**Kick-off: four-wheel bomb disposal rover**

Our field partners search for mines and explosives on foot. We need a four-wheel rover with an arm, so that people can stay back. We build one this year.

**Getting there.**
- With the arm parked and flags removed, it may be 1,200 mm long and, with its drone docked, 1,200 mm high.
- Driving straight, it must pass a 950 mm doorway.
- Without payload, the mass limit is 60 kg and the aim is 50 kg.
- It must turn on the spot inside a 1,400 mm circle, reach 1 m/s and climb 15°.
- It must straddle a suspect object 220 mm high and 400 mm wide.
- All four wheels must stay loaded when two diagonally opposite wheels stand 250 mm higher than the others.

**Working.**
- It must hold 5 kg at 800 mm from the arm's shoulder, approach an object from any side, and reach the floor 200 mm ahead of the front tyres.
- It must grip with 150 N, take objects 80 mm wide, and hold a marker flag by its 5 mm stick.
- Tools mate to ISO 9409-1-31.5-4-M5.
- The operator needs a camera at least 850 mm above the floor.
- A scout drone must land back on the rover. It has four arms 14 mm wide in an X, motors 113 mm from its centre and 5-inch propellers.

**Power and safety.** The supply is 25.2 V, to suit our chargers. It must last three hours at an average of 200 W. A stop button must cut drive power and apply the brakes. Expect rain showers and dust.

**Money and hands.** The aim is 25,000 dollars for bought parts and outside work. We are a student robotics team of seven, all part-time. One rover has to carry every set-up and tooling cost.

**Design reasoning**

## What the ground and the payload ask

I size for 65 kg: the 60 kg limit plus 5 kg of payload. A wheel then carries 159 N on average on level ground. On a 15° slope the pull is 65 × 9.81 × sin 15° = 165 N, or 5.2 N m per wheel at a 125 mm radius.

The worst chassis case is a twist beyond the suspension's range, with the rover standing on two diagonal wheels at 319 N each.

For the arm, the payload sits 867 mm from the shoulder when everything is straight and level: 5 × 9.81 × 0.867 = 42.5 N m. The arm's own links add an estimated 28 N m.

## Layouts weighed

| Question | Taken | What loses, and why |
|---|---|---|
| Uneven ground | Two rockers joined by a differential bar | A rigid frame lifts wheels on the 250 mm twist. Springs sink as the arm reaches out. A bevel gearbox would sit on the pivot axis, where the cables run |
| Turning | Each wheel steers | Skidding at friction 0.8 needs 159 × 0.8 × 400/532 × 0.125 = 12 N m per wheel, nearly all of the 13 rated, and drags the tyres sideways over ground that may be mined |
| Arm reducers | Strain wave | 1° of play in a planetary head at the shoulder moves the fingertips 15 mm |
| Jaws | Two racks on one pinion | An opposed screw needs both 45 mm travels plus nuts in line, about 120 mm; racks pass each other in an 80 mm hand |

## Keeping four wheels loaded

Wheelbase is 800 mm and track 700 mm. The 250 mm twist tilts each rocker asin(250/800) = 18°, so I allow about 25° each way. A lever 83 mm long under each pivot pushes a link, and the bar swings about 7.4° each way between stop pins.

At full tilt the loaded wheel stands 459 mm from the pivot, and the lever's effective arm is 75 mm. The link force is 319 × 459/75.2 = 1.95 kN. If only one stop touches, the bar sees 1,947 × 0.2706 = 527 N m at its post. Its 44 × 14 mm section with a 20 mm hole has a modulus of 4,093 mm³, giving 129 MPa in 6061-T6. The 14 mm leave 3 mm above and below the M8 threads in its ends, where 12 mm would leave 2 mm.

The rocker tubes are carbon, 35 × 31 mm, splayed 9° so that they point at the steering axes. The wheel centre lies on that axis, so on level ground the wheel's load does not twist the tube. Bending where the tube leaves the knuckle is 319 × 0.379 / 1,619 mm³ = 75 MPa.

Each pivot is a hollow shaft in two 6906 bearings. Its 22 mm bore passes the cables of two wheels and two steering units.

## Wheels that steer about their own centres

The gearmotor lies inside a fixed sleeve, and the hub runs round it on two 6812 bearings. The motor shaft therefore carries torque, not the rover. A one-sided bracket leads up to the steering spindle, which has its own pair of 7005 angular-contact bearings, so the steering gear is spared bending. Steering covers ±95°; turning on the spot needs 49°.

## Six arm axes against their loads

Any approach direction, with the jaws at any angle, takes six axes. The upper arm lies 70 mm left of centre and the forearm 30 mm right, so they fold past each other.

| Axis | Needed | Rated |
|---|---|---|
| Wheel | 5.2 N m | 13 |
| Steering, scrubbing in place | about 5 N m | 16 |
| Turret, on a 15° slope | about 18 N m | 47 |
| Shoulder | about 70 N m | 73 |
| Elbow | about 35 N m | 40 |
| Forearm roll, wrist bend | about 13.5 N m | 16 each |
| Hand roll, 5 kg held 100 mm off its axis | 4.9 N m | 5 |
| Jaw pinion, 2 × 150 N × 9 mm | 2.7 N m | 5 |

The turret's output bearing takes 156 N m of tilt. The upper arm's 32 × 28 mm carbon tube sees 70 N m / 1,331 mm³ = 53 MPa.

The cost aim decides the drives. Turret, shoulder and elbow share one flat 200 W motor, each with its own reducer. One card design of our own drives eleven motors, a card for each.

## Making one of everything

With one rover to pay for set-ups, most plates are laser cut, and awkward shapes are printed in nylon powder without a mould.

| Pieces | Material | Process | What it asks of the shape |
|---|---|---|---|
| Floor, walls | 5052-H32, 2 and 3 mm | Laser, bent, welded, coated | Straight bends; pivot bosses carry stock and are bored in line after welding |
| Levers, links, bracket cheeks | 6061-T6, 5 and 6 mm | Laser, then reamed | Flat outlines |
| Bracket heads, clamps, elbow block, yoke; steering, shoulder and wrist housings | 6061-T6 | Milled | Straight-sided pockets |
| Pivot, turret and elbow housings, hubs | 6061-T6 | Turned | Round, with screw holes added on the mill |
| Pivot shafts, bar post; steering spindles | Stainless 303; 420 | Turned | Shoulders set the bearings |
| Knuckles, rims, hand, fingers, mast head | PA12 | Powder printed | Metal sleeves, rings, washers or inserts at the main screws |
| Racks; pinion | C45 steel | Milled; hobbed | Module 1 |
| Tyres | Polyurethane foam | Moulded | Keyed and glued to the rim |

The tyre mould, with its four tread segments, is paid for by only four tyres. I accept that for a puncture-proof tread.

Each bracket head is reamed together with its two cheeks. That avoids matching hole pitches between jigs, but makes them a numbered set.

## Power, stopping and wiring

The battery holds 25.2 × 30 = 756 Wh, which is 3.8 h at 200 W. Motors, reducers, bearings, cameras, computer and battery are bought.

The stop button opens the contactor and drops a RUN line. That line disables every motor bridge and releases the brakes to close. Downhill, the wheels can return 165 N × 1.16 m/s = 192 W, or about 150 W after losses; a 4.7 ohm resistor takes 210 W at 31.4 V. It is rated for 150 W on the floor plate; with a full battery, one of 100 W would cover only short descents at that speed. That leaves nothing in hand, so its temperature on a long descent is to be tested. If it runs too hot, the controller must slow the descent or a larger resistor go in.

Arm cables rise through a fixed 18 mm bore in the turret, run inside the upper arm and loop at the moving joints.

## Mast and landing place

The mast carries a dome camera at about 950 mm. Above it, four V-shaped forks guide the drone's arms into 15 mm slots and accept 16 mm of sideways error. Fore and aft, the drone's body clears the forks by only 6 mm. The mast carries no flag, which would stand only 15 mm from the drone's rear propellers.

## Building and opening it

1. Weld the tub, bore its bosses and coat it.
2. Fit the differential and pivots, then the bonded rockers and the corners.
3. Install the mast's lower post, battery, cards and cables.
4. Fit the deck, and build the arm up from its turret.
5. Fit the upper mast, and the lid last.

The lid slides off sideways round the mast. Two ports in the turntable reach the turret's base screws, so the arm lifts off whole.

## Check against the brief

- **Size: met.** 1,050 mm long and 1,076 mm high with the drone, where 1,200 mm are allowed for each; 854 mm wide for the 950 mm doorway.
- **Mass: limit met on estimate, aim missed.** The parts add up to 54 kg (wheels 7.2, brackets 10.8, rockers 7.2, differential 0.8, body 18, arm 10.1), which is 4 kg over the 50 kg aim. I see no cheap way to shed that, so I ask our field partners: will 54 kg do?
- **Turning circle: met**, about 1,240 mm of 1,400.
- **Speed and slope: met by calculation.** 89 rpm gives 1.16 m/s against 1, and 15° takes 5.2 of the 13 N m rated per wheel; grip on loose ground is to be tested.
- **Straddling: met.** 256 mm high and 472 mm wide, against 220 and 400. The brackets beside the wheels clear only 85 mm.
- **Twist of 250 mm: met**, 18° of about 25°.
- **Reach: met by calculation.** 881 mm to the fingertips against 800, and about 270 mm ahead of the tyres at floor level against 200.
- **Payload: met on estimate.** The shoulder has only about 4% in hand, and the links' 28 N m is an estimate. It must be summed from the parts' masses before release; if the 73 N m don't cover it, the shoulder needs a larger reducer or lighter links.
- **Approach from any side: to be tested.** Six axes serve it, within the ranges that the controller allows and clear of body and mast.
- **Grip: opening met**, 90 mm for objects of 80, and the pads close on the 5 mm stick. **150 N: met by calculation at the pinion**; friction of the racks in their nylon guide is to be tested.
- **Tool face and camera height: met.** Four M5 threads on a 31.5 mm circle, with a 20 mm bore and a 5 mm pin hole; the camera at about 950 mm against 850.
- **Drone landing: to be tested. Holding it on rough ground: missed.** It rests by its own weight; nothing latches it. An error of much over 6 mm fore or aft would set its body on a fork, so the forks' inner corners must be cut back before the landing test.
- **25.2 V: met. Three hours: to be tested.**
- **Stop: provided in the circuit, to be tested.** The steering has no brakes.
- **Rain and dust: to be tested.** Gasket, filters and drains are provided.
- **One rover: met. 25,000 dollars: not costed.** Shared motors, one card design, laser-cut plate and printed nylon serve it. Bought parts and outside work, with the tyre mould, must be priced before release.

Other trade-offs:
- The links' M8 screws stand out 6 mm to the middle of each ball. They must be kept tight: a loose one would bend at about 375 MPa in the worst twist, where M6 would see 920 MPa. Behind each 6 mm lever a lock nut backs the thread.
- The elbow block may need its dowels fitted by hand.
- The knuckle and elbow clamp have thin slivers, and some sheet edges come raw from the laser. These edges and the clamp's slivers are deburred before coating, so that they cut no hands.
- The driver cards and power board are drawn only as outlines here; their circuits have yet to be designed, and then are to be tested.

To be done next, as it holds up the release: a servo-worked latch that holds the drone down in its forks. The model that follows doesn't have it yet. Where it grips the drone, how it lets go for take-off and how its servo is driven have to be worked out. It costs a lead down the mast.

design.py (build123d, millimetres) builds the pieces and their assembly, and ends with product, the parts list, where each made piece names the folder of its shop programs. Its other words: bodies: what moves as one, the first standing still; joins: how the copies of a body hold; joints: a tree, each at 0 in the pose drawn; holds_by: the pair that keeps a setting, or hand, or load; loose: taken away before the rest moves; stops: copies that meet at the end of a range; loops: pins that close a linkage; couples: gears, screws, belts and cables; rolls: how it runs on the floor; cables: drawn only; order: each copy with the way it comes from, and how far; show: about six seconds of the product at work; along: threaded on before the wire is fixed; carries: the load of its use; yearly: how many are made in a year; spec: the ratings, loads, sizes and flows of such a product; turn: leaves its place by turning; drives: what moves each axis; tools: tool points with their payload; tolerances: datums, sizes and fits that matter, by piece. Part 1 of 5:

FILE: design.py
"""Four-wheel bomb disposal rover: two rockers on a differential bar, corner steering, a six-axis arm and a drone mast."""

from collections import defaultdict
from functools import cache
from math import acos, asin, atan2, cos, degrees, hypot, radians, sin, sqrt, tan

from build123d import *


# ---------------------------------------------------------------- standard sizes
PITCH = {3: 0.5, 4: 0.7, 5: 0.8, 6: 1.0, 8: 1.25}  # ISO metric coarse
CLEARANCE = {3: 3.4, 4: 4.5, 5: 5.5, 6: 6.6, 8: 9.0}  # ISO 273 medium
COUNTERBORE = {3: 6.2, 4: 8.0, 5: 10.0}
CAP_HEAD = {3: 5.5, 4: 7.0, 5: 8.5, 6: 10.0, 8: 13.0}  # ISO 4762
BUTTON_HEAD = {3: 5.7, 4: 7.6, 5: 9.5, 6: 10.5, 8: 14.0}  # ISO 7380
SUNK_HEAD = 2.24  # ISO 10642, times the thread's size
CLINCH_HOLE, STANDOFF_HOLE, INSERT_HOLE = 5.4, 4.2, 5.0
BEARINGS = {"6812": (60, 78, 10), "6906": (30, 47, 9), "7005": (25, 47, 12), "6805": (25, 37, 7)}  # bore, outside, width
CIRCLIPS = {25: (23.9, 1.2, 1.3, 31), 30: (28.6, 1.5, 1.6, 37), 60: (57, 2, 2.15, 66)}  # DIN 471: groove, thickness, groove's width, outside
WASHER, TOOL_WASHER = (9, 4.3, 0.8), (10, 5.3, 1)  # ISO 7089 M4 and M5
LEAD_IN = 0.5
SLIP = 0.1  # play of a pilot, on its diameter
PRESS = 0.02  # interference of bearing seats and dowels
SLIDE, CLOSE = 0.01, 0.04  # play of a journal in its bearings, and of a fitted spigot
GLUE, PRINTED_GLUE = 0.2, 0.5  # bond line, on the diameter: in machined and in printed sockets
UP, DOWN, PLUS_X, MINUS_X, PLUS_Y, MINUS_Y = (0, 0, 1), (0, 0, -1), (1, 0, 0), (-1, 0, 0), (0, 1, 0), (0, -1, 0)


def circle(pcd, count, z, start=0):
    """Points of a bolt circle about Z."""
    return [(pcd / 2 * cos(a := radians(start + 360 * k / count)), pcd / 2 * sin(a), z) for k in range(count)]


def grid(x, y, z, centre=(0, 0)):
    """The corners of a rectangle, x and y from its centre."""
    return [(centre[0] + i * x, centre[1] + j * y, z) for i in (1, -1) if x or i > 0 for j in (1, -1) if y or j > 0]


def level(points, z):
    return [(p[0], p[1], z) for p in points]


# ---------------------------------------------------------------- chassis
WHEELBASE, TRACK, AXLE_Z = 800, 700, 125
PIVOT_Z, SPLAY, ROCKER_SWING = 353, 9, 25
KNUCKLE_Y = TRACK / 2 - WHEELBASE / 2 * tan(radians(SPLAY))
ROCKER_REACH = WHEELBASE / 2 / cos(radians(SPLAY))
ROCKER_TUBE, ARM_TUBE, TUBE_WALL = 35, 32, 2

# Wheel: z runs outboard from the middle of the tyre.
TYRE_D, TYRE_W, TYRE_FLAT, TYRE_CROWN, TYRE_BLEND, TYRE_SHOULDER = 250, 150, 56, 11, 55, 8
GROUSERS, GROUSER_H, GROUSER_W, GROUSER_DRAFT, GROUSER_STEP, GROUSER_BREAKS = 18, 3.5, 3, 25, 24, (16, 42, 66)
GROUSER_START = degrees(asin((GROUSER_STEP + GROUSER_W) / TYRE_D)) - 90
RIM_D, RIM_WALL, RIM_LIP, RIM_MOUTH, DISH_D, DISH_FLOOR = 164, 3, 168, 146, 80, 5
RIM_KEYS, RIM_KEY_W, RIM_KEY_H = 6, 6, 2  # lock the tyre
RIM_RIBS, RIM_RIB_W = 6, 3
FOOT_IN, FOOT_OUT, FOOT_R, FOOT_TOP, FOOT_EYE, FOOT_SPIGOT = -92, -82, 40, 52, 22, 2
SLEEVE_FLANGE, SLEEVE_FLANGE_T, SLEEVE_BORE, SLEEVE_END, SEAL_LAND = 80, 8, 53, 8, 65
WHEEL_BEARINGS_Z = (-62, -8)
HUB_IN, HUB_OUT, HUB_D, HUB_FLANGE, HUB_FLANGE_T, SEAL_D, SEAL_W = -72, 13, 86, 96, 16, 80, 8
DRIVE_CAP_D, DRIVE_CAP_Z, DRIVE_CAP_SPIGOT, RIM_PILOT = 100, 21, 3, 24
GEARMOTOR_D, GEARMOTOR_PILOT, GEARMOTOR_STACK, DRIVE_SHAFT, KEY_W, KEYWAY_TO = 52, 32, (-38, -64, -78), 12, 4, 7.8  # key to DIN 6885
GEARMOTOR_BOLTS = circle(42, 4, SLEEVE_END, 45)
WHEEL_SOCKET, WHEEL_PLUG_Z, WHEEL_PLUG_TAIL = 16, -99.5, 26
SLEEVE_BOLTS = [p for start in (60, 120) for p in circle(70, 2, FOOT_IN, start)]
DRIVE_CAP_BOLTS = circle(87, 6, DRIVE_CAP_Z, 30)
RIM_BOLTS, RIM_RING = circle(56, 6, DRIVE_CAP_Z + DISH_FLOOR), (72, 40)

# Wheel bracket: y runs inboard from the steering axis, z up from the floor.
HEAD_Z0, HEAD_Z1, HEAD_W, HEAD_STEP, HEAD_END = 262, 296, 72, 52, 84
CHEEK_GAP, CHEEK_T, CHEEK_BACK, CHEEK_LOW, SPACER_D = 56, 5, 114, 100, 10
HEAD_BOLTS, HEAD_DOWELS, HEAD_DOWEL, HEAD_DOWEL_DRILL = [(60, 270), (60, 288)], [(60, 279), (77, 288)], (6, 16), 5.8  # dowels to ISO 2338
CHEEK_DOWEL_BORE = HEAD_DOWEL[0] + 0.02  # a slip fit, so that the cheek lifts off its dowels
HEAD_DRAIN = 5
FOOT_BOLTS = [(-(FOOT_IN + FOOT_OUT) / 2, AXLE_Z + rise) for rise in (0, 42)]
FOOT_THREAD = 5
SPACERS = [(106, 184), (106, 230)]
CHEEK_WINDOWS = [[(70, 279), (86, 281), (72, 262)], [(92, 284), (103, 276), (108, 262), (108, 241), (98, 247)], [(88, 272), (93, 243), (80, 253)],
                 [(87, 228), (98, 223), (98, 191), (87, 183)], [(97, 172), (109, 172), (109, 148), (97, 154)], [(97, 146), (109, 138), (109, 114), (97, 114)]]

# Steering unit: x runs toward the rocker's knuckle.
STEER_D, RING_Z0, RING_Z1, STEER_TOP, STEER_CAP_T, STEER_PAD, PAD_W = 74, 298, 324, 382, 3, 41, 48
STEER_WEB, STEER_WEB_HOLE, STEER_RECESS, RING_SPIGOT = (329, 333), 39, 60, 2
SPINDLE_FLANGE, SPINDLE_Z0, SPINDLE_Z1, SPINDLE_RELIEF, SHAFT_SHOULDER, SHAFT_OVERRUN = 50, 289, 332, 17, 28.6, 3.5
SHAFT_NUT, SHAFT_NUT_PITCH, THREAD_RELIEF = (38, 25, 7), 1.5, (22.7, 321, 323.5)  # KM5 to DIN 981; the relief's root, from and to
ACTUATOR_D, HEX_AF, HEX_L, CABLE_BORE = 62, 14, 22, 9  # size 17 strain wave
STEER_STACK, STEER_PCD, FOREARM_STACK, FOREARM_PCD = (-26, -41, -47), 50, (-26, -46, -56), 48  # ends of gear, motor and encoder, and the bolt circle
SPINDLE_BOLTS = circle(38, 4, SPINDLE_Z0, 45)
RING_BOLTS = circle(65, 6, RING_Z0, 30)
RING_BOLT_SINK, SPINDLE_BOLT_GRIP = 6, 18
STEER_CAP_BOLTS, STEER_CAP_PORT = circle(68, 3, STEER_TOP, 60), (-10, 0)
SOCKET_D, SOCKET_L, SOCKET_FLANGE, SOCKET_FLANGE_T, SOCKET_SEAT, SOCKET_PILOT, SOCKET_BORE, SOCKET_PORT, SOCKET_PORT_D = 42, 66, 58, 6, 26, 24, 18, 16, 16
SOCKET_BOLTS = grid(18, 18, SOCKET_FLANGE_T)

# Rocker pivot: z runs outboard from the middle of the body, y up.
KNUCKLE_L, KNUCKLE_H, KNUCKLE_T, KNUCKLE_SEAT, HUB_PLATE, HUB_PLATE_T = 176, 56, 48, 28, (62, 54), 4
LEVER_L, LEVER_T, PIVOT_FLANGE_D, PIVOT_FLANGE_T, PIVOT_BORE, PIVOT_PILOT = 83, 6, 64, 7, 22, 28
LEVER_Z1 = round(KNUCKLE_Y - SOCKET_D / 2 - 1, 1)
LEVER_Z0 = LEVER_Z1 - LEVER_T
PIVOT_HOUSING_D, PIVOT_HOUSING_Z0, PIVOT_HOUSING_Z1 = 62, 184, LEVER_Z0 - PIVOT_FLANGE_T - 1
PIVOT_SHOULDER, PIVOT_END, HOUSING_SPIGOT, HOUSING_FLANGE, HOUSING_FLANGE_T, HOUSING_BOLTS = 34, 180, 53, 84, 6, circle(74, 6, 0, 30)
BOSS_D, BOSS_RIM, BOSS_Z0, CROSS_END = 86, 92, 208, 212
WALL_PLATE_T, WALL_PLATE_R, WALL_PLATE_EAR, WALL_PLATE_BOLTS = 4, 44, 72, grid(52, 0, 0)
KNUCKLE_BOLTS, KNUCKLE_SLEEVE, SLEEVE_NOSE, KNUCKLE_PASSAGE = grid(20, 19, 0), (10, 5.2), (7, 5), 24  # outside and bore; diameter and length
KNUCKLE_PINS, KNUCKLE_PIN_R, KNUCKLE_CONE = (48, 72), 22, ((76, 40), (48, 95))  # along the tube; the cone that rounds each end, as (diameter, distance)
CROSS_TUBE, CROSS_TUBE_WALL, CROSS_WINDOW_Y, CROSS_WINDOW_D = 60, 3, 156, 36

# Differential
BAR_X, BAR_Z, BAR_T, BAR_MIDDLE, BAR_END = -180, PIVOT_Z - LEVER_L, 14, 44, 20
LINK_T, LINK_EYE, LINK_W, BALL_SPACER, BALL = 6, 22, 15, 2, (8, 16, 8, 5, 13)  # GE8 spherical plain bearings: bore, outside, widths of ball and ring, ball's diameter
LINK_BORE = BALL[1] - 0.03  # reamed tight
LINK_Y = LEVER_Z1 + BALL_SPACER + BALL[2] / 2
POST_FLANGE, POST_FLANGE_T, POST_PILOT, POST_JOURNAL, BUSH_D, BUSH_FLANGE, BUSH_FLANGE_T = 50, 6, 22, 16, 20, 26, 1.5
POST_BOLTS = circle(38, 4, 0, 45)
STOP_D, STOP_L, STOP_Y, STOP_SEAT, RAIL_W, RAIL_H, RAIL_BOLT_X = 16, 18, 218, 20, 24, 24, 30


def bar_swing(rocker):
    """The angle of the differential bar when a rocker's lever has swung forward by that angle."""
    ahead, rise = LEVER_L * sin(radians(rocker)) - BAR_X, LEVER_L * (1 - cos(radians(rocker)))
    need = (ahead**2 + 2 * LINK_Y**2 + rise**2 - BAR_X**2) / (2 * LINK_Y)
    return degrees(asin(need / hypot(ahead, LINK_Y)) - atan2(LINK_Y, ahead))


BAR_SWING = -bar_swing(-ROCKER_SWING)
ROCKER_FORWARD = min((a / 100 for a in range(2000, 3000)), key=lambda a: abs(bar_swing(a) - BAR_SWING))
BAR_TAPER = atan2((BAR_MIDDLE - BAR_END) / 2, LEVER_Z1)
STOP_AHEAD = BAR_MIDDLE / 2 - STOP_Y * tan(BAR_TAPER) + STOP_D / 2 / cos(BAR_TAPER)
STOP_X = STOP_AHEAD * cos(radians(BAR_SWING)) + STOP_Y * sin(radians(BAR_SWING))
RAIL_Y = STOP_Y * cos(radians(BAR_SWING)) - STOP_AHEAD * sin(radians(BAR_SWING))
RAILS = [(BAR_X, -RAIL_Y), (BAR_X, RAIL_Y)]
RAIL_PINS, RAIL_BOLTS = grid(STOP_X, 0, 0), grid(RAIL_BOLT_X, 0, 0)

# ---------------------------------------------------------------- body
NOSE, KINK, HIP, TAIL = (355, 125), (85, 230), (-290, 230), (-390, 170)  # corners of the left half
BELLY_Z, WALL_TOP, DECK_Z, SHEET, FLOOR_T, GASKET_T, BEND_R = 282, 406, 410, 2, 3, 3, 2
FLOOR_Z, LID_Z = BELLY_Z + FLOOR_T, DECK_Z - SHEET
CHIN_X, CHIN_ANGLE, NOSE_Z = 215, 27.5, 353
CHEEK_ANGLE = degrees(atan2(KINK[1] - NOSE[1], NOSE[0] - KINK[0]))
HIP_ANGLE = degrees(atan2(HIP[1] - TAIL[1], HIP[0] - TAIL[0]))
CHEEK_L = hypot(NOSE[0] - KINK[0], KINK[1] - NOSE[1])
LEDGE_W, TAB_L, TAB_HOLE, LID_SEAM = 26, 26, 15, 130
KINK_SCREWS_Z, NOSE_SCREWS_Z = (298, 392), (368, 394)
SIDE_SCREWS = [(x, side * 212) for x in (-270, -40, 66) for side in (1, -1)]
TAIL_SCREWS, NOSE_SCREWS = [(-372, 100), (-372, -100)], [(337, 88), (337, -88)]
SEAM_RAIL, SEAM_RAIL_T, SEAM_GASKET = (108, 146), 4, (123, 146)  # from and to, along the body
SEAM_SCREWS, DECK_SCREWS = ([(x, y) for y in (-170, -45, 45, 170)] for x in (116, 138.5))
DRAINS, DRAIN_D = [(196, 0), (20, 205), (20, -205), (-365, -60)], 6  # the first lies under the turret
VENT_PITCH, VENT_FIRST, VENT_TOP, VENT_LEAN, VENT_W, VENT_LENGTHS = 36, 120, 386, 56, 9, (70, 70, 58)
LID_WINDOWS = [[(-200, 50), (-200, -50), (-163, 0)], [(-85, 53), (-85, -53), (-121, 0)], [(-22, 27), (-22, -27), (100, 0)]]
LID_WINDOW_PAIRS = [[(-180, 72), (-104, 72), (-142, 20)], [(-168, 122), (-158, 104), (-60, 132), (-64, 188)], [(-208, 132), (-150, 168), (-178, 168)],
                    [(0, 186), (2, 132), (118, 116)], [(24, 57), (102, 41), (60, 69)]]
DECK_WINDOW_PAIRS = [[(205, 138), (278, 112), (275, 121)]]
LINER_T, DECK_LINER, LID_SPACER = 1, [(196, 137), (282, 106), (279, 124), (200, 143)], (9, 4.3, LID_Z - WALL_TOP)
FILTER_T, VENT_FILTER = 2, [(103, 397), (152, 324), (215, 324), (238, 336), (197, 397)]
GIRDER_Y, GIRDER_X0, GIRDER_X1, GIRDER_LOW, ARM_PLATE_X, ARM_PLATE_Y, ARM_PLATE_T = 68, -42, 290, (40, 390), (147, 290), 78, 6
SIDE_PORT, NOSE_PORT, PORT_D, NOSE_PORT_D = (-72, 352), (322, -30), 14, 16  # they pass a USB-C plug
NOSE_PORT_UP = (NOSE_PORT[0] - CHIN_X) / cos(radians(CHIN_ANGLE))  # along the chin, from its bend
STOP_BUTTON, PANEL_HOLE = (-333, -150), 22.3  # IEC 60947-5-1
POD, POD_SIZE, POD_BOLTS = (-183, 192), (112, 42, 26), grid(40, 0, 0)
POD_SOCKET = (-POD_SIZE[0] / 2, 0, 10)
NOSE_CAMERA, NOSE_CAMERA_Z, HAND_CAMERA, CAMERA_BOLTS = (99, 23, 20), 385, (90, 25, 25), grid(22.5, 0, 0)

# Inside the body
BATTERY, BATTERY_SIZE, STRAP_Y, STRAP_W, STRAP_FOOT = (-271, 0), (130, 250, 88), 75, 40, 22
STRAP_BOLTS, BATTERY_PAD, BATTERY_LIFT = grid(BATTERY_SIZE[0] / 2 + 16, 0, SHEET), (120, 25, 3), 2
CARDS, CARD_PITCH, CARD_SIZE, BOARD_T, RACK_X, RACK_WALL, RACK_BASE, CARD_GROOVE = 11, 20, (100, 60), 1.6, -98, 7, 3, 2.5
CARD_YS = [(k - (CARDS - 1) / 2) * CARD_PITCH for k in range(CARDS)]
CARD_PLUGS = {"supply in": -38, "bus in": -25, "bus on": -15, "supply on": -2, "drive": 16, "sensors": 35.5}
CARD_PLUG_Y = CARD_SIZE[1] / 2 - 8
RACK_HALF = (CARD_SIZE[0] / 2 - CARD_GROOVE + RACK_WALL, CARDS * CARD_PITCH / 2 + 14)
RACK_BOLTS, KEEPER_W, KEEPER_X, KEEPER_Y = grid(25, RACK_HALF[1] - 7, RACK_BASE), 9, RACK_HALF[0] - RACK_WALL / 2, RACK_HALF[1] - 8
POWER_BOARD, POWER_BOARD_SIZE, STANDOFF_L = (110, -132), (150, 90), 10
BRANCHES = {"wheel 1": 15, "wheel 2": 15, "wheel 3": 15, "wheel 4": 15, "steering": 15, "arm": 15, "wrist": 7.5, "computer": 3}  # their fuses, in amperes
POWER_PLUGS = {**{name: (-58 + 16 * k, 35) for k, name in enumerate(BRANCHES)},
               "plus": (-66, -24), "minus": (-66, -9), "resistor": (-6, -24), "bus": (-50, -38), "stop": (12, -38), "coil": (30, -38)}
RESISTOR, RESISTOR_SIZE, RESISTOR_FLANGE, RESISTOR_BOLTS = (84, -36), (98, 27, 26), (48, 3), grid(29, 18.5, 0)
POWER_BOLTS = grid(POWER_BOARD_SIZE[0] / 2 - 5, POWER_BOARD_SIZE[1] / 2 - 5, 0)
COMPUTER, COMPUTER_SIZE, COMPUTER_BOLTS = (100, 130), (100, 90, 38), grid(40, 35, 0)
CONTACTOR, CONTACTOR_SIZE, MAIN_FUSE, MAIN_FUSE_SIZE, UNIT_BOLTS = (-85, -170), (56, 40, 42), (-255, -185), (60, 26, 24), grid(20, 0, 0)
CONTROL_FUSE, CONTROL_FUSE_SIZE = (-141, -187), (50, 16, 18)
ISOLATOR, CHARGE_SOCKET = (-140, 325), (0, 325)  # across and up the tail wall

# ---------------------------------------------------------------- mast
MAST, MAST_SLOT, STAY_CORNER = (-345, 160), 30, (-300, 140)
MAST_POST, POST_WALL, MAST_TUBE, MAST_WALL = 28.575, 1.4, 25.4, 1.5  # telescoping 1 1/8 and 1 inch tube
POST_TOP, MAST_Z0, MAST_Z1, MAST_BOLT_Z, MAST_PORT_Z = 586, 520, 980, 552, 375
MAST_FOOT_D, MAST_FOOT_T, MAST_FOOT_BOSS, MAST_FOOT_H, MAST_FOOT_BOLTS = 56, 7, 35, 45, circle(46, 4, 0, 45)
MAST_HOLE, MAST_ROWS, MAST_ROW_PITCH, MAST_ROW_HOLES, MAST_FIRST_ROW = 8, 22, 12.5, 4, 608
HEAD_SOCKET, HEAD_SOCKET_Z, PAD_Z, PAD_T, PAD_X = 35, 948, 1003, 7, 68
CRADLE_R, CRADLE_BLOCK, CRADLE_MOUTH, CRADLE_THROAT, CRADLE_TOP, DRONE_Z = 62, (18, 26), 47, 1025, 1043, 1022
DRONE_ARM, DRONE_ARM_W, DRONE_PLATE, PROPELLER = 113, 14, 4, 125
DOME_BOX, DOME_R, DOME_BOLTS = (46, 46, 34), 19, grid(0, 16, 0)
STICK_D, FLAG_STICK, FINIAL_D = 5, 332, 9

# ---------------------------------------------------------------- arm
TURRET_X, SHOULDER_Z, UPPER_ARM, FOREARM, UPPER_ARM_Y, FOREARM_Y = 205, 487, 325, 300, 70, -30
UPPER_ARM_POSE, FOREARM_POSE, HAND_POSE = 132, 34, -3  # above the horizontal, toward the front
# Strain-wave units: case, length, output, output's bolt circle (diameter, count, thread, first angle), case's bolt circle
SIZE_25 = (85, 37, 64)
REDUCERS = {"turret": (*SIZE_25, (48, 8, 5, 0), (75, 8, 4, 22.5)), "shoulder": (*SIZE_25, (48, 8, 5, 22.5), (75, 8, 4, 22.5)), "elbow": (70, 36, 52, (43, 6, 4, 0), (62, 8, 3, 22.5))}
REDUCER_SCREWS = {"turret": (40, 4.5), "shoulder": (40, 4.5), "elbow": (35, 6.5)}  # length, and depth of the counterbore
OUTPUT_PROUD, PILOT_DEPTH, WEB, DOWEL, DOWEL_DRILL = 2, 1, 10, (4, 12), 3.8  # dowels to ISO 2338
MOTOR_D, MOTOR_PILOT, MOTOR_STACK, MOTOR_SHAFT, MOTOR_BORE = 60, 32, (-26, -40, -48), 26, 22
MOTOR_BOLTS, ENCODER_BOLTS = circle(50, 4, 0, 45), circle(40, 4, MOTOR_STACK[2], 45)
CABLE_SLEEVE, SLEEVE_PLATE_D, SLEEVE_PLATE_T, SLEEVE_SEAT, SLEEVE_BUSH_L = (20, 18), 56, 7, 5.5, 10  # keeps the arm's cables off the turret motor's shaft
SLEEVE_BUSH_PLAY, SLEEVE_BUSH_MOUTH, SLEEVE_BUSH_DEPTH, SLEEVE_BUSH_COLLAR, SLEEVE_BUSH_COLLAR_T = 0.25, 23, 14, 30, 1.5
ENCODER_D = MOTOR_D - 8
SEALING_CAP_L, SEALING_CAP_WALL = 7, 1.5  # a gearbox end cap, VK 22 x 7
JOINT_D, TURRET_D, TURRET_FLANGE, TURRET_FLANGE_T, TURNTABLE_D, TURNTABLE_T, TURRET_BOLTS = 80, 94, 134, 6, 126, 6, circle(108, 8, 0, 22.5)
TURNTABLE_PORTS, TURNTABLE_PORT_D = [TURRET_BOLTS[4], TURRET_BOLTS[7]], 14  # turned over each base screw in turn, they let the arm come off whole
TURRET_SEAT_Z = DECK_Z + TURRET_FLANGE_T - REDUCERS["turret"][1]
SADDLE_Z = DECK_Z + TURRET_FLANGE_T + OUTPUT_PROUD - PILOT_DEPTH + TURNTABLE_T
SHOULDER_D, SHOULDER_SEAT_Y, SHOULDER_SKIRT, SKIRT_BORE, LUG_X, LUG_Z = 102, 9, 19, 64, 63, (-21, -11)
LUG_BOLTS = grid(56.5, 15, 0, (0, 17))
SADDLE_Y, SADDLE_FOOT, SADDLE_LOW, SADDLE_LUG_H, SADDLE_GRIP, CHANNEL_W, CHANNEL_H = (-49, -10, 44), 36, 22, 18, 6, 19, 9
GUARD_R, GUARD_T, GUARD_BOLTS = 34, 4, grid(25, 0, 0, (0, 9))
CLAMP_R, CLAMP_T, CLAMP_W, CLAMP_SEAT, CLAMP_END, CLAMP_POCKET, CLAMP_FLOOR, CLAMP_PASSAGE = 36, 46, 42, 34, 62, 59, 9, 24
CLAMP_COVER_BOLTS = circle(65.5, 4, CLAMP_T, 45)
SPIGOT_HEAD, SPIGOT_L, SPIGOT_BORE, SPIGOT_SCREW, SPIGOT_PINS = CLAMP_END - CLAMP_SEAT, 64, 20, 13, (16, 44)  # from the clamp's end
ELBOW_SEAT_Y, ELBOW_CLAMP_T, ELBOW_POCKET, ELBOW_CLAMP_BACK, ELBOW_CLAMP_END, ELBOW_PORT = 39, 52, 64, 3, 76, 43.5
ELBOW_CLAMP_SEAT = ELBOW_CLAMP_END - SPIGOT_HEAD
ELBOW_BOLTS = circle(72, 6, 0, 30)
BLOCK_R, BLOCK_FACE, BLOCK_BOLT_X, BLOCK_SINK, CAGE_D, CAGE_NECK, CAGE_L, CAGE_WEB, CAGE_WINDOW = 30, 32, -14, 12, 68, (65, 12), 60, 4, 24
CAGE_WINDOWS = circle(CAGE_D, 6, -BLOCK_R - CAGE_WEB - CAGE_L / 2)
BLOCK_BOLTS = [(BLOCK_BOLT_X, y, z) for start in (60, 120) for z, y, _ in circle(REDUCERS["elbow"][3][0], 2, 0, start)]
BLOCK_DOWELS = [(BLOCK_FACE - PILOT_DEPTH, side * REDUCERS["elbow"][3][0] / 2, 0) for side in (1, -1)]
PLUG_Z0, PLUG_Z1 = 33, 89
YOKE_D, YOKE_Z0, YOKE_SEAT, YOKE_Z1, YOKE_X, YOKE_R, YOKE_NECK, YOKE_RECESS = 48, 232, 262, 264, (-43, -31), 29, 34, 34
YOKE_WEB, YOKE_ROOT, YOKE_EYE, YOKE_PORT, YOKE_PORT_Z, YOKE_PINS = 7, 5.5, 10, 12, 250, (241, 254)
WRIST_R, WRIST_W, WRIST_L, WRIST_WEB, WRIST_WINDOW, WRIST_WINDOW_Z, WRIST_CHAMBER_Z = 33.5, 58, 60, 4, (28, 20), 45, 33.5
# Wrist servos: case, length, output, how far it stands out, case's bolt circle and its count, output's bolt circle and its thread
BEND_SERVO, ROLL_SERVO = (62, 64, 34, 7, (54, 8), 24, 4), (40, 64, 24, 6, (33.5, 4), 13, 3)
ROLL_FACE, ROLL_SLEEVE_D, ROLL_FLANGE_T, ROLL_BOLTS, CABLE_TIE = 100, 44, 4, circle(50.4, 4, WRIST_L, 45), (46.4, 44, 4.8)
TOOL_D, TOOL_BORE, TOOL_PCD, TOOL_DOWEL, TOOL_DOWEL_DRILL, TOOL_PIN_DEPTH = 40, 20, 31.5, (5, 10), 4.8, 6  # ISO 9409-1-31.5-4-M5
TOOL_Z0, TOOL_Z1, TOOL_WEB, TOOL_EYE, TOOL_SPIGOT, TOOL_BOLTS = 105, 117, 3, 6, 4, circle(TOOL_PCD, 4, 0, 45)
HAND_W, HAND_H, HAND_NECK, HAND_FULL, HAND_BACK, HAND_WALL, GUIDE_Z0, GUIDE_Z1 = 80, 62, 50, 132, 6, 3, 168, 190
GUIDE_BOLTS, JAW_SERVO, JAW_SERVO_BOLTS, JAW_SHAFT = grid(33, 25, 0), (58, 40, 36), grid(17, 0, 0), 8
JAW_KEY_W, JAW_KEYWAY_TO = 2, 5  # key to DIN 6885
HAND_CAMERA_AT, HAND_PORT_Z, HAND_SCREW_Y, HAND_SCREW_Z = (0, 52, 127), 144, 8, 158
MODULE, PINION_TEETH, BACKLASH, JAW_RACK_X, JAW_RACK_BACK, JAW_RACK_Z, JAW_RACK_GAPS, JAW_PLAY = 1, 18, 0.1, (-40, 50), 20, (176, 186), range(-2, 16), 0.25
PINION_R = MODULE * PINION_TEETH / 2
FINGER_H, FINGER_ROOT, FINGER_TIP, FINGER_BLADE, FINGER_BOLTS, JAW_PAD, JAW_PAD_L, JAW_OPENING = 40, 202, 256, (12, 7), [(-21, 14), (-35, 14)], 1.5, 28, 90
JAW_SQUEEZE = 0.4  # the pads give so much on the flag's stick
FINGER_HEEL, JAW_STOP = (6, 2), (46, 15)  # the chamfer that rides up on to the guide; the screw in the rack that ends its opening
FINGER_X = STICK_D / 2 + JAW_PAD - JAW_SQUEEZE
STICK_Z = FINGER_TIP - 3
JAW_TRAVEL = [JAW_PAD - FINGER_X, JAW_PAD - FINGER_X + JAW_OPENING / 2]


# ================================================================ features
def facing(way, points):
    """Places at these points whose Z looks that way: out of a hole, or along a screw from tip to head."""
    return [Plane(p, z_dir=way).location for p in points]


def turned(*corners, mode=Mode.ADD):
    """Revolves an outline of (diameter, z) or (diameter, z, chamfer) about Z."""
    points, outline = [Vector(c[0] / 2, c[1]) for c in corners], []
    for k, (corner, p) in enumerate(zip(corners, points)):
        neighbours = points[k - 1], points[(k + 1) % len(points)]
        outline += [p + (q - p).normalized() * corner[2] for q in neighbours] if len(corner) > 2 else [p]
    with BuildSketch(Plane.XZ) as half:
        Polygon(*outline, align=None)
    revolve(half.sketch, Axis.Z, mode=mode)


def ring(outside, bore, z0, z1, mode=Mode.ADD):
    turned((bore, z0), (outside, z0), (outside, z1), (bore, z1), mode=mode)


def slab(outline, z0, z1, plane=Plane.XY, mode=Mode.ADD):
    """Extrudes a sketch, or a list of corners, from z0 to z1 of that plane."""
    with BuildSketch(plane.offset(z0)) as face:
        Polygon(*outline, align=None) if isinstance(outline, list) else add(outline)
    extrude(face.sketch, z1 - z0, dir=plane.z_dir, mode=mode)


def rounded(corners, radius):
    with BuildSketch() as face:
        Polygon(*corners, align=None)
        fillet(face.vertices(), radius)
    return face.sketch


def oblong(width, height, radius=0, centre=(0, 0)):
    with BuildSketch() as face:
        with Locations(centre):
            RectangleRounded(width, height, radius) if radius else Rectangle(width, height)
    return face.sketch


def fillet_at(sketch, points, radius):
    """The sketch's corners nearest to these points, rounded."""
    fillet([sketch.vertices().sort_by_distance((*p, 0))[0] for p in points], radius)


def drilled(way, points, d, depth):
    with Locations(*facing(way, points)):
        Cylinder(d / 2, depth, align=(Align.CENTER, Align.CENTER, Align.MAX), mode=Mode.SUBTRACT)


def mouth(way, points, d, size=LEAD_IN):
    """A 45 degree chamfer at the mouth of a hole."""
    with Locations(*facing(way, points)):
        Cone(d / 2, d / 2 + size, size, align=(Align.CENTER, Align.CENTER, Align.MAX), mode=Mode.SUBTRACT)


def seat(way, points, d, depth):
    drilled(way, points, d, depth)
    mouth(way, points, d)


def tapped(way, points, size, depth):
    """A blind thread, drilled three pitches deeper."""
    drilled(way, points, size, depth)
    drilled(way, points, size - PITCH[size], depth + 3 * PITCH[size])


def reamed(way, points, d, depth, drill):
    """A blind reamed hole, with the drill's point below it."""
    drilled(way, points, d, depth)
    drilled(way, points, drill, depth + 0.5)
    with Locations(*facing(way, points)), Locations((0, 0, -depth - 0.5)):
        Cone(0, drill / 2, 0.3 * drill, align=(Align.CENTER, Align.CENTER, Align.MAX), mode=Mode.SUBTRACT)


def counterbored(way, points, size, depth, sink):
    drilled(way, points, CLEARANCE[size], depth)
    drilled(way, points, COUNTERBORE[size], sink)


def countersunk(way, points, size, depth):
    drilled(way, points, CLEARANCE[size], depth)
    mouth(way, points, CLEARANCE[size], (SUNK_HEAD * size - CLEARANCE[size]) / 2)


def holes(points, d):
    """Round holes in the open sketch."""
    with Locations(*[p[:2] for p in points]):
        Circle(d / 2, mode=Mode.SUBTRACT)


def bend(plane, a, b, angle, thickness=SHEET, radius=BEND_R):
    """Bends a sheet that lies on the plane at its edge from a to b, the sheet being on the left; up if the angle is positive.
    Gives the plane of the flange: its origin at a, x along the bend, the flange toward -y."""
    start, end, up = plane.from_local_coords(a), plane.from_local_coords(b), plane.z_dir
    along = (end - start).normalized()
    axis = Axis(start + up * (thickness + radius), -along) if angle > 0 else Axis(start - up * radius, along)
    revolve(Face(Wire.make_polygon([start, end, end + up * thickness, start + up * thickness])), axis, abs(angle))
    return Plane(Location(axis.position) * Location((0, 0, 0), axis.direction, abs(angle)) * Location(-axis.position) * Plane(start, along, up).location)


def flange(plane, a, b, angle, length, thickness=SHEET, radius=BEND_R):
    """A bend with a rectangular flange after it."""
    leg, width = bend(plane, a, b, angle, thickness, radius), hypot(b[0] - a[0], b[1] - a[1])
    slab(oblong(width, length, centre=(width / 2, -length / 2)), 0, thickness, leg)
    return leg


def setback(angle, thickness=SHEET, radius=BEND_R):
    """From the outside corner of a bend to where the bend begins."""
    return (radius + thickness) * tan(radians(angle / 2))


def groove(shaft, z0, way=1):
    """Corners of a DIN 471 groove that begins at z0, for an outline that runs that way."""
    root, _, width, _ = CIRCLIPS[round(shaft)]
    return (shaft, z0), (root, z0), (root, z0 + way * width), (shaft, z0 + way * width)


def hexagon(across_flats):
    with BuildSketch() as face:
        RegularPolygon(across_flats / 2, 6, major_radius=False)
    return face.sketch


# ================================================================ standard parts
@cache
def make_screw(standard, size, length):
    with BuildPart() as screw:
        shank = (0, -length), (size, -length, 0.1 * size)
        if standard == "ISO4762":
            top = size
            turned(*shank, (size, 0), (CAP_HEAD[size], 0), (CAP_HEAD[size], top, 0.1 * size), (0, top))
        elif standard == "ISO7380":
            top, head = 0.55 * size, BUTTON_HEAD[size]
            turned(*shank, (size, 0), (head, 0), (head, 0.15 * top), (0.9 * head, 0.5 * top), (0.45 * head, top), (0, top))
        elif standard == "ISO10642":
            top = 0
            turned(*shank, (size, -(SUNK_HEAD - 1) * size / 2), (SUNK_HEAD * size, 0), (0, 0))
        else:
            top = 0
            turned(*shank, (size, 0), (0, 0))
        key = {"ISO4762": 0.8, "ISO4026": 0.5}.get(standard, 0.62) * size
        slab(hexagon(key), top - 0.4 * size, top, mode=Mode.SUBTRACT)
    return screw.part


@cache
def make_tapping_screw():
    with BuildPart() as screw:
        turned((0, -9.5), (0.6, -9.5), (2.9, -7.2), (2.9, 0), (5.5, 0), (5.5, 1.4), (3.6, 2.4), (0, 2.4))
    return screw.part


@cache
def make_ring(outside, bore, height):
    """Washers, standoffs, inserts and tubes."""
    with BuildPart() as plain:
        ring(outside, bore, min(height, 0), max(height, 0))
    return plain.part


@cache
def make_dowel(size):
    d, length = size
    with BuildPart() as dowel:
        turned((0, 0), (d, 0, 0.1 * d), (d, length, 0.1 * d), (0, length))
    return dowel.part


@cache
def make_shaft_nut():
    outside, thread, height = SHAFT_NUT
    with BuildPart() as nut:
        turned((thread, 0), (32, 0), (outside, 1.7), (outside, height), (thread, height))
        with PolarLocations(outside / 2, 4):
            Box(4, 5, 2 * height, mode=Mode.SUBTRACT)
    return nut.part


@cache
def make_nut(across_flats, size, height):
    with BuildPart() as nut:
        slab(hexagon(across_flats), 0, height)
        ring(size, 0, 0, height, Mode.SUBTRACT)
    return nut.part


@cache
def make_clinch_nut():
    with BuildPart() as nut:
        turned((4, -0.9), (CLINCH_HOLE, -0.9), (CLINCH_HOLE, 0), (7.9, 0), (7.9, 2), (4, 2))
    return nut.part


@cache
def make_bearing(name, which):
    bore, outside, width = BEARINGS[name]
    split = bore + 0.32 * (outside - bore)
    with BuildPart() as race:
        if which == "inner":
            ring(split, bore, 0, width)
        else:
            turned((split + 0.5, 0), (outside, 0, 0.3), (outside, width, 0.3), (split + 0.5, width))
    return race.part


@cache
def make_circlip(shaft):
    root, thickness, _, outside = CIRCLIPS[shaft]
    with BuildPart() as clip:
        ring(outside, root, 0, thickness)
        slab(oblong(outside / 2, 3, centre=(outside / 2, 0)), 0, thickness, mode=Mode.SUBTRACT)
    return clip.part


@cache
def make_cable_bush(hole, bore, length=5):
    with BuildPart() as bush:
        turned((bore, -length), (hole, -length, LEAD_IN), (hole, 0), (hole + 2, 0), (hole + 2, 1), (bore, 1, LEAD_IN))
    return bush.part


@cache
def make_inner_spacer(name, outside, span):
    """Lies between the inner rings of a pair of bearings whose outer faces are that far apart."""
    bore, _, width = BEARINGS[name]
    with BuildPart() as spacer:
        ring(outside, bore + SLIP, width, span - width)
    return spacer.part


@cache
def make_lip_seal():
    with BuildPart() as seal:
        turned((SEAL_LAND, 3), (SEAL_LAND + 4, 0), (SEAL_D, 0), (SEAL_D, SEAL_W), (SEAL_D - 3, SEAL_W), (SEAL_D - 3, 2), (SEAL_LAND + 5, 2),
               (SEAL_LAND + 3, 6), (SEAL_LAND, 6))
    return seal.part


@cache
def make_ball_joint(which):
    bore, outside, width, ring_width, ball = BALL
    with BuildPart() as joint:
        if which == "inner":
            Sphere(ball / 2)
            Cylinder(outside / 2, width, mode=Mode.INTERSECT)
            Cylinder(bore / 2, width, mode=Mode.SUBTRACT)
        else:
            Cylinder(outside / 2, ring_width)
            Sphere(ball / 2 + 0.05, mode=Mode.SUBTRACT)
    return joint.part


@cache
def make_bar_bush():
    with BuildPart() as bush:
        bore = POST_JOURNAL + 0.06
        turned((bore, -BAR_T), (BUSH_D + 2 * PRESS, -BAR_T, LEAD_IN), (BUSH_D + 2 * PRESS, 0), (BUSH_FLANGE, 0), (BUSH_FLANGE, BUSH_FLANGE_T), (bore, BUSH_FLANGE_T))
    return bush.part


# ================================================================ wheel
def tyre_section():
    """Half a cut through the tyre, without its grousers."""
    radius, side = TYRE_D / 2 - GROUSER_H, TYRE_W / 2
    half = [(RIM_D / 2, side), (radius - (side - TYRE_FLAT / 2) * tan(radians(TYRE_CROWN)), side), (radius, TYRE_FLAT / 2)]
    with BuildSketch(Plane.XZ) as cut:
        Polygon(*half, *[(r, -z) for r, z in reversed(half)], align=None)
        fillet(cut.vertices().group_by(Axis.X)[1], TYRE_SHOULDER)
        fillet(cut.vertices().group_by(Axis.X)[-1], TYRE_BLEND)
    return cut.sketch


def rim_keys(play=0):
    with BuildSketch() as keys:
        with PolarLocations(RIM_D / 2, RIM_KEYS, GROUSER_START):
            Rectangle(2 * RIM_KEY_H + play, RIM_KEY_W + play)
    return keys.sketch


@cache
def make_tyre():
    """A flat-free tyre with zigzag grousers."""
    inner, outer, _ = GROUSER_BREAKS
    top, root = sqrt(TYRE_D**2 - (GROUSER_STEP + GROUSER_W) ** 2) / 2, 2 * GROUSER_H
    with BuildPart() as grouser:
        for z in sorted(side * z for side in (1, -1) for z in (*GROUSER_BREAKS, TYRE_FLAT / 2)):
            crest = top - max(abs(z) - TYRE_FLAT / 2, 0) * tan(radians(TYRE_CROWN))
            with BuildSketch(Plane.XY.offset(z)):
                with Locations(Location((crest - root / 2, GROUSER_STEP * (min((abs(z) - inner) / (outer - inner), 1) - 0.5)), -90)):
                    Trapezoid(GROUSER_W + 2 * root * tan(radians(GROUSER_DRAFT)), root, 90 - GROUSER_DRAFT)
        loft(ruled=True)
    with BuildPart() as tyre:
        revolve(tyre_section(), Axis.Z)
        with PolarLocations(0, GROUSERS, GROUSER_START):
            add(grouser.part)
        slab(rim_keys(0.2), -TYRE_W / 2, TYRE_W / 2, mode=Mode.SUBTRACT)
    return tyre.part


@cache
def make_rim():
    half, bore, floor = TYRE_W / 2, RIM_D - 2 * RIM_WALL, DRIVE_CAP_Z + DISH_FLOOR
    with BuildPart() as rim:
        turned((RIM_PILOT + 0.3, DRIVE_CAP_Z, LEAD_IN), (DISH_D + 1, DRIVE_CAP_Z), (bore, half - 5), (bore, -half + 4), (RIM_MOUTH, -half + 4), (RIM_MOUTH, -half),
               (RIM_D, -half, 1), (RIM_D, half), (RIM_LIP, half), (RIM_LIP, half + 2, 1), (bore - 4, half + 2), (DISH_D, floor), (RIM_PILOT + 0.3, floor))
        slab(rim_keys(), -half + 1, half)
        rib = [(DISH_D / 2 + 1, floor - 1), (DISH_D / 2 - 2, floor - 1), (DISH_D / 2 - 2, floor + 2), (bore / 2 - 5, half - 0.5), (bore / 2 - 3, half - 3)]
        for k in range(RIM_RIBS):
            slab(rib, -RIM_RIB_W / 2, RIM_RIB_W / 2, Plane.XZ.rotated((0, 0, 360 * (k + 0.5) / RIM_RIBS)))
        drilled(UP, RIM_BOLTS, CLEARANCE[5], DISH_FLOOR)
    return rim.part


@cache
def make_rim_ring():
    """Spreads the wheel screws' load over the nylon rim."""
    with BuildPart() as plate:
        with BuildSketch():
            Circle(RIM_RING[0] / 2)
            holes([(0, 0)], RIM_RING[1])
            holes(RIM_BOLTS, CLEARANCE[5])
        extrude(amount=SHEET)
    return plate.part


@cache
def make_wheel_hub():
    _, outside, width = BEARINGS["6812"]
    shoulders, bore = (WHEEL_BEARINGS_Z[0] + width, WHEEL_BEARINGS_Z[1]), outside - PRESS
    with BuildPart() as hub:
        turned((SEAL_D, HUB_IN, LEAD_IN), (HUB_D, HUB_IN, LEAD_IN), (HUB_D, HUB_OUT - HUB_FLANGE_T), (HUB_FLANGE, HUB_OUT - HUB_FLANGE_T, LEAD_IN), (HUB_FLANGE, HUB_OUT, LEAD_IN),
               (bore, HUB_OUT, LEAD_IN), (bore, shoulders[1]), (outside - 4, shoulders[1]), (outside - 4, shoulders[0]), (bore, shoulders[0]),
               (bore, HUB_IN + SEAL_W, LEAD_IN), (SEAL_D, HUB_IN + SEAL_W))
        tapped(UP, level(DRIVE_CAP_BOLTS, HUB_OUT), 4, 10)
    return hub.part


@cache
def make_bearing_spacer():
    shaft, _, width = BEARINGS["6812"]
    with BuildPart() as spacer:
        ring(SEAL_LAND, shaft + 0.2, WHEEL_BEARINGS_Z[0] + width, WHEEL_BEARINGS_Z[1])
    return spacer.part


@cache
def make_drive_cap():
    spigot, z0, z1 = BEARINGS["6812"][1] - SLIP, HUB_OUT - DRIVE_CAP_SPIGOT, DRIVE_CAP_Z + DISH_FLOOR
    with BuildPart() as cap:
        turned((DRIVE_SHAFT, z0, LEAD_IN), (spigot, z0, LEAD_IN), (spigot, HUB_OUT), (DRIVE_CAP_D, HUB_OUT, LEAD_IN), (DRIVE_CAP_D, DRIVE_CAP_Z, LEAD_IN),
               (RIM_PILOT, DRIVE_CAP_Z), (RIM_PILOT, z1, LEAD_IN), (DRIVE_SHAFT, z1))
        slab(oblong(KEYWAY_TO, KEY_W, centre=(KEYWAY_TO / 2, 0)), z0, z1, mode=Mode.SUBTRACT)
        countersunk(UP, DRIVE_CAP_BOLTS, 4, DRIVE_CAP_Z - HUB_OUT)
        drilled(UP, level(RIM_BOLTS, DRIVE_CAP_Z), 5, DRIVE_CAP_Z - z0)
    return cap.part


@cache
def make_motor_sleeve():
    shaft, _, width = BEARINGS["6812"]
    land = FOOT_OUT + SLEEVE_FLANGE_T
    with BuildPart() as sleeve:
        turned((SLEEVE_BORE, FOOT_OUT, LEAD_IN), (SLEEVE_FLANGE, FOOT_OUT, LEAD_IN), (SLEEVE_FLANGE, land, LEAD_IN), (SEAL_LAND, land), (SEAL_LAND, WHEEL_BEARINGS_Z[0], 1),
               (shaft, WHEEL_BEARINGS_Z[0]), *groove(shaft, WHEEL_BEARINGS_Z[1] + width), (shaft, SLEEVE_END, LEAD_IN), (GEARMOTOR_PILOT, SLEEVE_END),
               (GEARMOTOR_PILOT, 0, LEAD_IN), (SLEEVE_BORE, 0))
        countersunk(UP, GEARMOTOR_BOLTS, 4, SLEEVE_END)
        drilled(DOWN, level(SLEEVE_BOLTS, FOOT_OUT), 4, SLEEVE_FLANGE_T)
    return sleeve.part


@cache
def make_gearmotor(which):
    gear, motor, brake = GEARMOTOR_STACK
    with BuildPart() as unit:
        if which == "gearhead":
            pilot, bore = GEARMOTOR_PILOT - 0.05, DRIVE_SHAFT + 0.1
            turned((0, gear), (GEARMOTOR_D, gear), (GEARMOTOR_D, 0, LEAD_IN), (pilot, 0), (pilot, 2), (bore, 2), (bore, -14), (42, -14), (42, -26), (0, -26))
            drilled(UP, level(GEARMOTOR_BOLTS, 0), 4, 10)
        elif which == "shaft":
            end = DRIVE_CAP_Z + DISH_FLOOR - 1
            turned((0, -25.8), (41, -25.8), (41, -14.2), (DRIVE_SHAFT - 0.02, -14.2), (DRIVE_SHAFT - 0.02, end, LEAD_IN), (0, end))
            slab(oblong(KEY_W, KEY_W - 0.02, centre=(KEYWAY_TO - 0.3 - KEY_W / 2, 0)), HUB_OUT - DRIVE_CAP_SPIGOT, end - 1)
        elif which == "motor":
            turned((0, motor), (GEARMOTOR_D, motor, 1), (GEARMOTOR_D, gear, LEAD_IN), (0, gear))
        else:
            turned((0, FOOT_IN + 8), (10, FOOT_IN + 8), (10, FOOT_IN), (WHEEL_SOCKET, FOOT_IN, LEAD_IN), (WHEEL_SOCKET, brake), (46, brake, 1), (46, motor), (0, motor))  # with the cable's socket
    return unit.part


@cache
def make_wheel_plug():
    back = WHEEL_PLUG_Z - 7
    with BuildPart() as plug:
        turned((0, back), (WHEEL_SOCKET, back, 2), (WHEEL_SOCKET, FOOT_IN), (10, FOOT_IN), (10, FOOT_IN + 7, LEAD_IN), (0, FOOT_IN + 7))
        with Locations(*facing(PLUS_Y, [(0, 0, WHEEL_PLUG_Z)])):
            Cylinder(5, WHEEL_PLUG_TAIL, align=(Align.CENTER, Align.CENTER, Align.MIN))
    return plug.part


# ================================================================ wheel bracket
def head_outline():
    with BuildSketch() as outline:
        with Locations((0, -HEAD_W / 2)):
            Rectangle(HEAD_W, HEAD_W / 2 + HEAD_END, align=(Align.CENTER, Align.MIN))
        fillet(outline.vertices().group_by(Axis.Y)[0], 5)
    return outline.sketch

@cache
def make_bracket_head():
    with BuildPart() as head:
        slab(head_outline(), HEAD_Z0, HEAD_Z1)
        for side in (1, -1):
            rebate = oblong(HEAD_W - CHEEK_GAP, HEAD_END - HEAD_STEP, centre=(side * HEAD_W / 2, (HEAD_STEP + HEAD_END) / 2))
            slab(rebate, HEAD_Z0, HEAD_Z1, mode=Mode.SUBTRACT)
            tapped((side, 0, 0), [(side * CHEEK_GAP / 2, y, z) for y, z in HEAD_BOLTS], 6, 13)
            reamed((side, 0, 0), [(side * CHEEK_GAP / 2, y, z) for y, z in HEAD_DOWELS], HEAD_DOWEL[0] - PRESS, HEAD_DOWEL[1] - CHEEK_T + 1, HEAD_DOWEL_DRILL)
        seat(UP, [(0, 0, HEAD_Z1)], SPINDLE_FLANGE, HEAD_Z1 - SPINDLE_Z0)
        drilled(DOWN, [(0, 0, HEAD_Z0)], HEAD_DRAIN, SPINDLE_Z0 - HEAD_Z0)
        counterbored(DOWN, level(SPINDLE_BOLTS, HEAD_Z0), 5, SPINDLE_Z0 - HEAD_Z0, SPINDLE_Z0 - SPINDLE_BOLT_GRIP - HEAD_Z0)
    return head.part


@cache
def make_bracket_cheek():
    corners = [(HEAD_STEP + 0.2, HEAD_Z0), (66, HEAD_Z0 - 3), (-FOOT_OUT, 236), (-FOOT_OUT, CHEEK_LOW), (CHEEK_BACK, CHEEK_LOW), (CHEEK_BACK, HEAD_Z1), (HEAD_STEP + 0.2, HEAD_Z1)]
    with BuildPart() as cheek:
        with BuildSketch() as outline:
            Polygon(*corners, align=None)
            fillet_at(outline, [corners[5]], 30)
            fillet_at(outline, corners[1:5], 8)
            for window in CHEEK_WINDOWS:
                add(rounded(window, 2), mode=Mode.SUBTRACT)
            holes(HEAD_BOLTS, CLEARANCE[6])
            holes(HEAD_DOWELS, CHEEK_DOWEL_BORE)
            holes(FOOT_BOLTS, CLEARANCE[FOOT_THREAD])
            holes(SPACERS, CLEARANCE[4])
        extrude(amount=CHEEK_T)
    return cheek.part


def foot_outline():
    with BuildSketch() as outline:
        Circle(FOOT_R)
        Rectangle(2 * FOOT_R, FOOT_TOP, align=(Align.CENTER, Align.MIN))
        Rectangle(CHEEK_GAP, 2 * FOOT_TOP, mode=Mode.INTERSECT)
        fillet(outline.vertices(), 4)
    return outline.sketch


@cache
def make_bracket_foot():
    with BuildPart() as foot:
        slab(foot_outline(), FOOT_IN, FOOT_OUT)
        ring(SLEEVE_BORE - SLIP, 0, FOOT_OUT, FOOT_OUT + FOOT_SPIGOT)
        drilled(DOWN, [(0, 0, FOOT_IN)], FOOT_EYE, 12)
        drilled(DOWN, SLEEVE_BOLTS, CLEARANCE[4], FOOT_OUT - FOOT_IN)
        for side in (1, -1):
            tapped((side, 0, 0), [(side * CHEEK_GAP / 2, z - AXLE_Z, -y) for y, z in FOOT_BOLTS], FOOT_THREAD, 10)
    return foot.part


@cache
def make_bracket_spacer():
    with BuildPart() as spacer:
        turned((0, 0), (SPACER_D, 0, LEAD_IN), (SPACER_D, CHEEK_GAP, LEAD_IN), (0, CHEEK_GAP))
        tapped(UP, [(0, 0, CHEEK_GAP)], 4, 10)
        tapped(DOWN, [(0, 0, 0)], 4, 10)
    return spacer.part


# ================================================================ steering unit
def bearing_seats(name, z0, z1):
    """Corners of a bore with a bearing's seat at each end, from z1 back to z0."""
    _, outside, width = BEARINGS[name]
    bore = outside - PRESS
    return (bore, z1, LEAD_IN), (bore, z1 - width), (outside - 4, z1 - width), (outside - 4, z0 + width), (bore, z0 + width), (bore, z0, LEAD_IN)


@cache
def make_steering_spindle():
    """A nut on its end draws the two angular contact bearings together, back to back."""
    shaft, top, (root, low, high) = BEARINGS["7005"][0] - SLIDE, SPINDLE_Z1, THREAD_RELIEF
    with BuildPart() as spindle:
        turned((SPINDLE_RELIEF, SPINDLE_Z0), (SPINDLE_FLANGE - SLIP, SPINDLE_Z0, LEAD_IN), (SPINDLE_FLANGE - SLIP, RING_Z0 - 1, LEAD_IN), (SHAFT_SHOULDER, RING_Z0 - 1), (SHAFT_SHOULDER, RING_Z0),
               (shaft, RING_Z0), (shaft, low), (root, low), (root, high), (shaft, high), (shaft, top, 1), (HEX_AF, top, LEAD_IN), (HEX_AF, top - HEX_L), (SPINDLE_RELIEF, top - HEX_L))
        slab(hexagon(HEX_AF), top - HEX_L, top, mode=Mode.SUBTRACT)
        drilled(DOWN, SPINDLE_BOLTS, 5, RING_Z0 - 1 - SPINDLE_Z0)
    return spindle.part


def make_steering_spacer():
    return make_inner_spacer("7005", SHAFT_SHOULDER, RING_Z1 - RING_Z0)


@cache
def make_steering_ring():
    spigot, top = STEER_RECESS - SLIP, RING_Z1 + RING_SPIGOT
    with BuildPart() as seats:
        turned((STEER_D, RING_Z0, 1), (STEER_D, RING_Z1, LEAD_IN), (spigot, RING_Z1), (spigot, top, LEAD_IN), (spigot - 8, top), (spigot - 8, RING_Z1), *bearing_seats("7005", RING_Z0, RING_Z1))
        counterbored(DOWN, RING_BOLTS, 3, RING_Z1 - RING_Z0, RING_BOLT_SINK)
    return seats.part


def steering_outline():
    flank = degrees(atan2(PAD_W / 2, STEER_PAD) + acos(STEER_D / 2 / hypot(STEER_PAD, PAD_W / 2)))
    x, y, _ = circle(STEER_D, 1, 0, flank)[0]
    with BuildSketch() as outline:
        with BuildLine():
            Polyline((x, -y), (STEER_PAD, -PAD_W / 2), (STEER_PAD, PAD_W / 2), (x, y))
            ThreePointArc((x, y), (-STEER_D / 2, 0), (x, -y))
        make_face()
    return outline.sketch


@cache
def make_steering_housing():
    with BuildPart() as housing:
        slab(steering_outline(), RING_Z1, STEER_TOP)
        seat(UP, [(0, 0, STEER_TOP)], ACTUATOR_D, STEER_TOP - STEER_WEB[1])
        seat(DOWN, [(0, 0, RING_Z1)], STEER_RECESS, STEER_WEB[0] - RING_Z1)
        drilled(UP, [(0, 0, STEER_WEB[1])], STEER_WEB_HOLE, STEER_WEB[1] - STEER_WEB[0])
        countersunk(DOWN, circle(STEER_PCD, 4, STEER_WEB[0]), 4, STEER_WEB[1] - STEER_WEB[0])
        tapped(DOWN, level(RING_BOLTS, RING_Z1), 3, 6.5)
        tapped(UP, STEER_CAP_BOLTS, 3, 6.5)
        seat(PLUS_X, [(STEER_PAD, 0, PIVOT_Z)], SOCKET_PILOT, 2.5)
        tapped(PLUS_X, [(STEER_PAD, y, PIVOT_Z + z) for y, z, _ in SOCKET_BOLTS], 4, 9)
    return housing.part


@cache
def make_steering_cap():
    with BuildPart() as cap:
        with BuildSketch():
            add(steering_outline())
            holes(STEER_CAP_BOLTS, CLEARANCE[3])
            holes([STEER_CAP_PORT], SOCKET_PORT_D)
        extrude(amount=STEER_CAP_T)
    return cap.part


@cache
def make_tube_socket():
    pilot, bore = SOCKET_PILOT - SLIP, ROCKER_TUBE - 2 * TUBE_WALL
    with BuildPart() as socket:
        turned((SOCKET_BORE, -2), (pilot, -2, LEAD_IN), (pilot, 0), (SOCKET_FLANGE, 0), (SOCKET_FLANGE, SOCKET_FLANGE_T, LEAD_IN), (SOCKET_D, SOCKET_FLANGE_T), (SOCKET_D, SOCKET_L, 1),
               (ROCKER_TUBE + GLUE, SOCKET_L, LEAD_IN), (ROCKER_TUBE + GLUE, SOCKET_SEAT), (bore, SOCKET_SEAT), (bore, 4), (SOCKET_BORE, 4))
        slab(oblong(PAD_W, 2 * SOCKET_FLANGE), -2, SOCKET_L, mode=Mode.INTERSECT)
        drilled(UP, SOCKET_BOLTS, CLEARANCE[4], SOCKET_FLANGE_T)
        drilled(PLUS_Y, [(0, SOCKET_D / 2, SOCKET_PORT)], SOCKET_PORT_D, SOCKET_D)
    return socket.part


@cache
def make_actuator(which, stack, pcd):
    """The outside that the hollow-shaft servo actuators of the steering and of the forearm's roll share."""
    gear, motor, encoder = stack
    case, bore = ACTUATOR_D - SLIP, 20
    with BuildPart() as unit:
        if which == "gear":
            turned((bore, gear), (case, gear, LEAD_IN), (case, 0, LEAD_IN), (bore, 0), (bore, -4), (40, -4), (40, gear + 4), (bore, gear + 4))
            drilled(UP, circle(pcd, 4, 0), 4, 11)
        elif which == "shaft":
            turned((CABLE_BORE, gear + 4.2), (39, gear + 4.2), (39, -4.2), (bore - 0.1, -4.2), (bore - 0.1, 0), (CABLE_BORE, 0))
            slab(hexagon(HEX_AF - 0.05), 0, HEX_L)
            ring(CABLE_BORE, 0, 0, HEX_L, Mode.SUBTRACT)
        elif which == "motor":
            ring(case - 2, CABLE_BORE, motor, gear)
        else:
            turned((CABLE_BORE, encoder), (case - 3, encoder, 1), (case - 3, motor), (CABLE_BORE, motor))
    return unit.part


# ================================================================ rocker and differential
def along_rocker(side, distance):
    """A point on the axis of a rocker tube, in the knuckle's frame."""
    return side * distance * cos(radians(SPLAY)), 0, KNUCKLE_Y + distance * sin(radians(SPLAY))


def knuckle_pins(side, radius):
    """The way out, and the places that far from the tube's axis, of the screws that pin a rocker tube."""
    way = Vector(-side * sin(radians(SPLAY)), 0, cos(radians(SPLAY)))
    return tuple(way), [tuple(Vector(along_rocker(side, at)) + way * radius) for at in KNUCKLE_PINS]
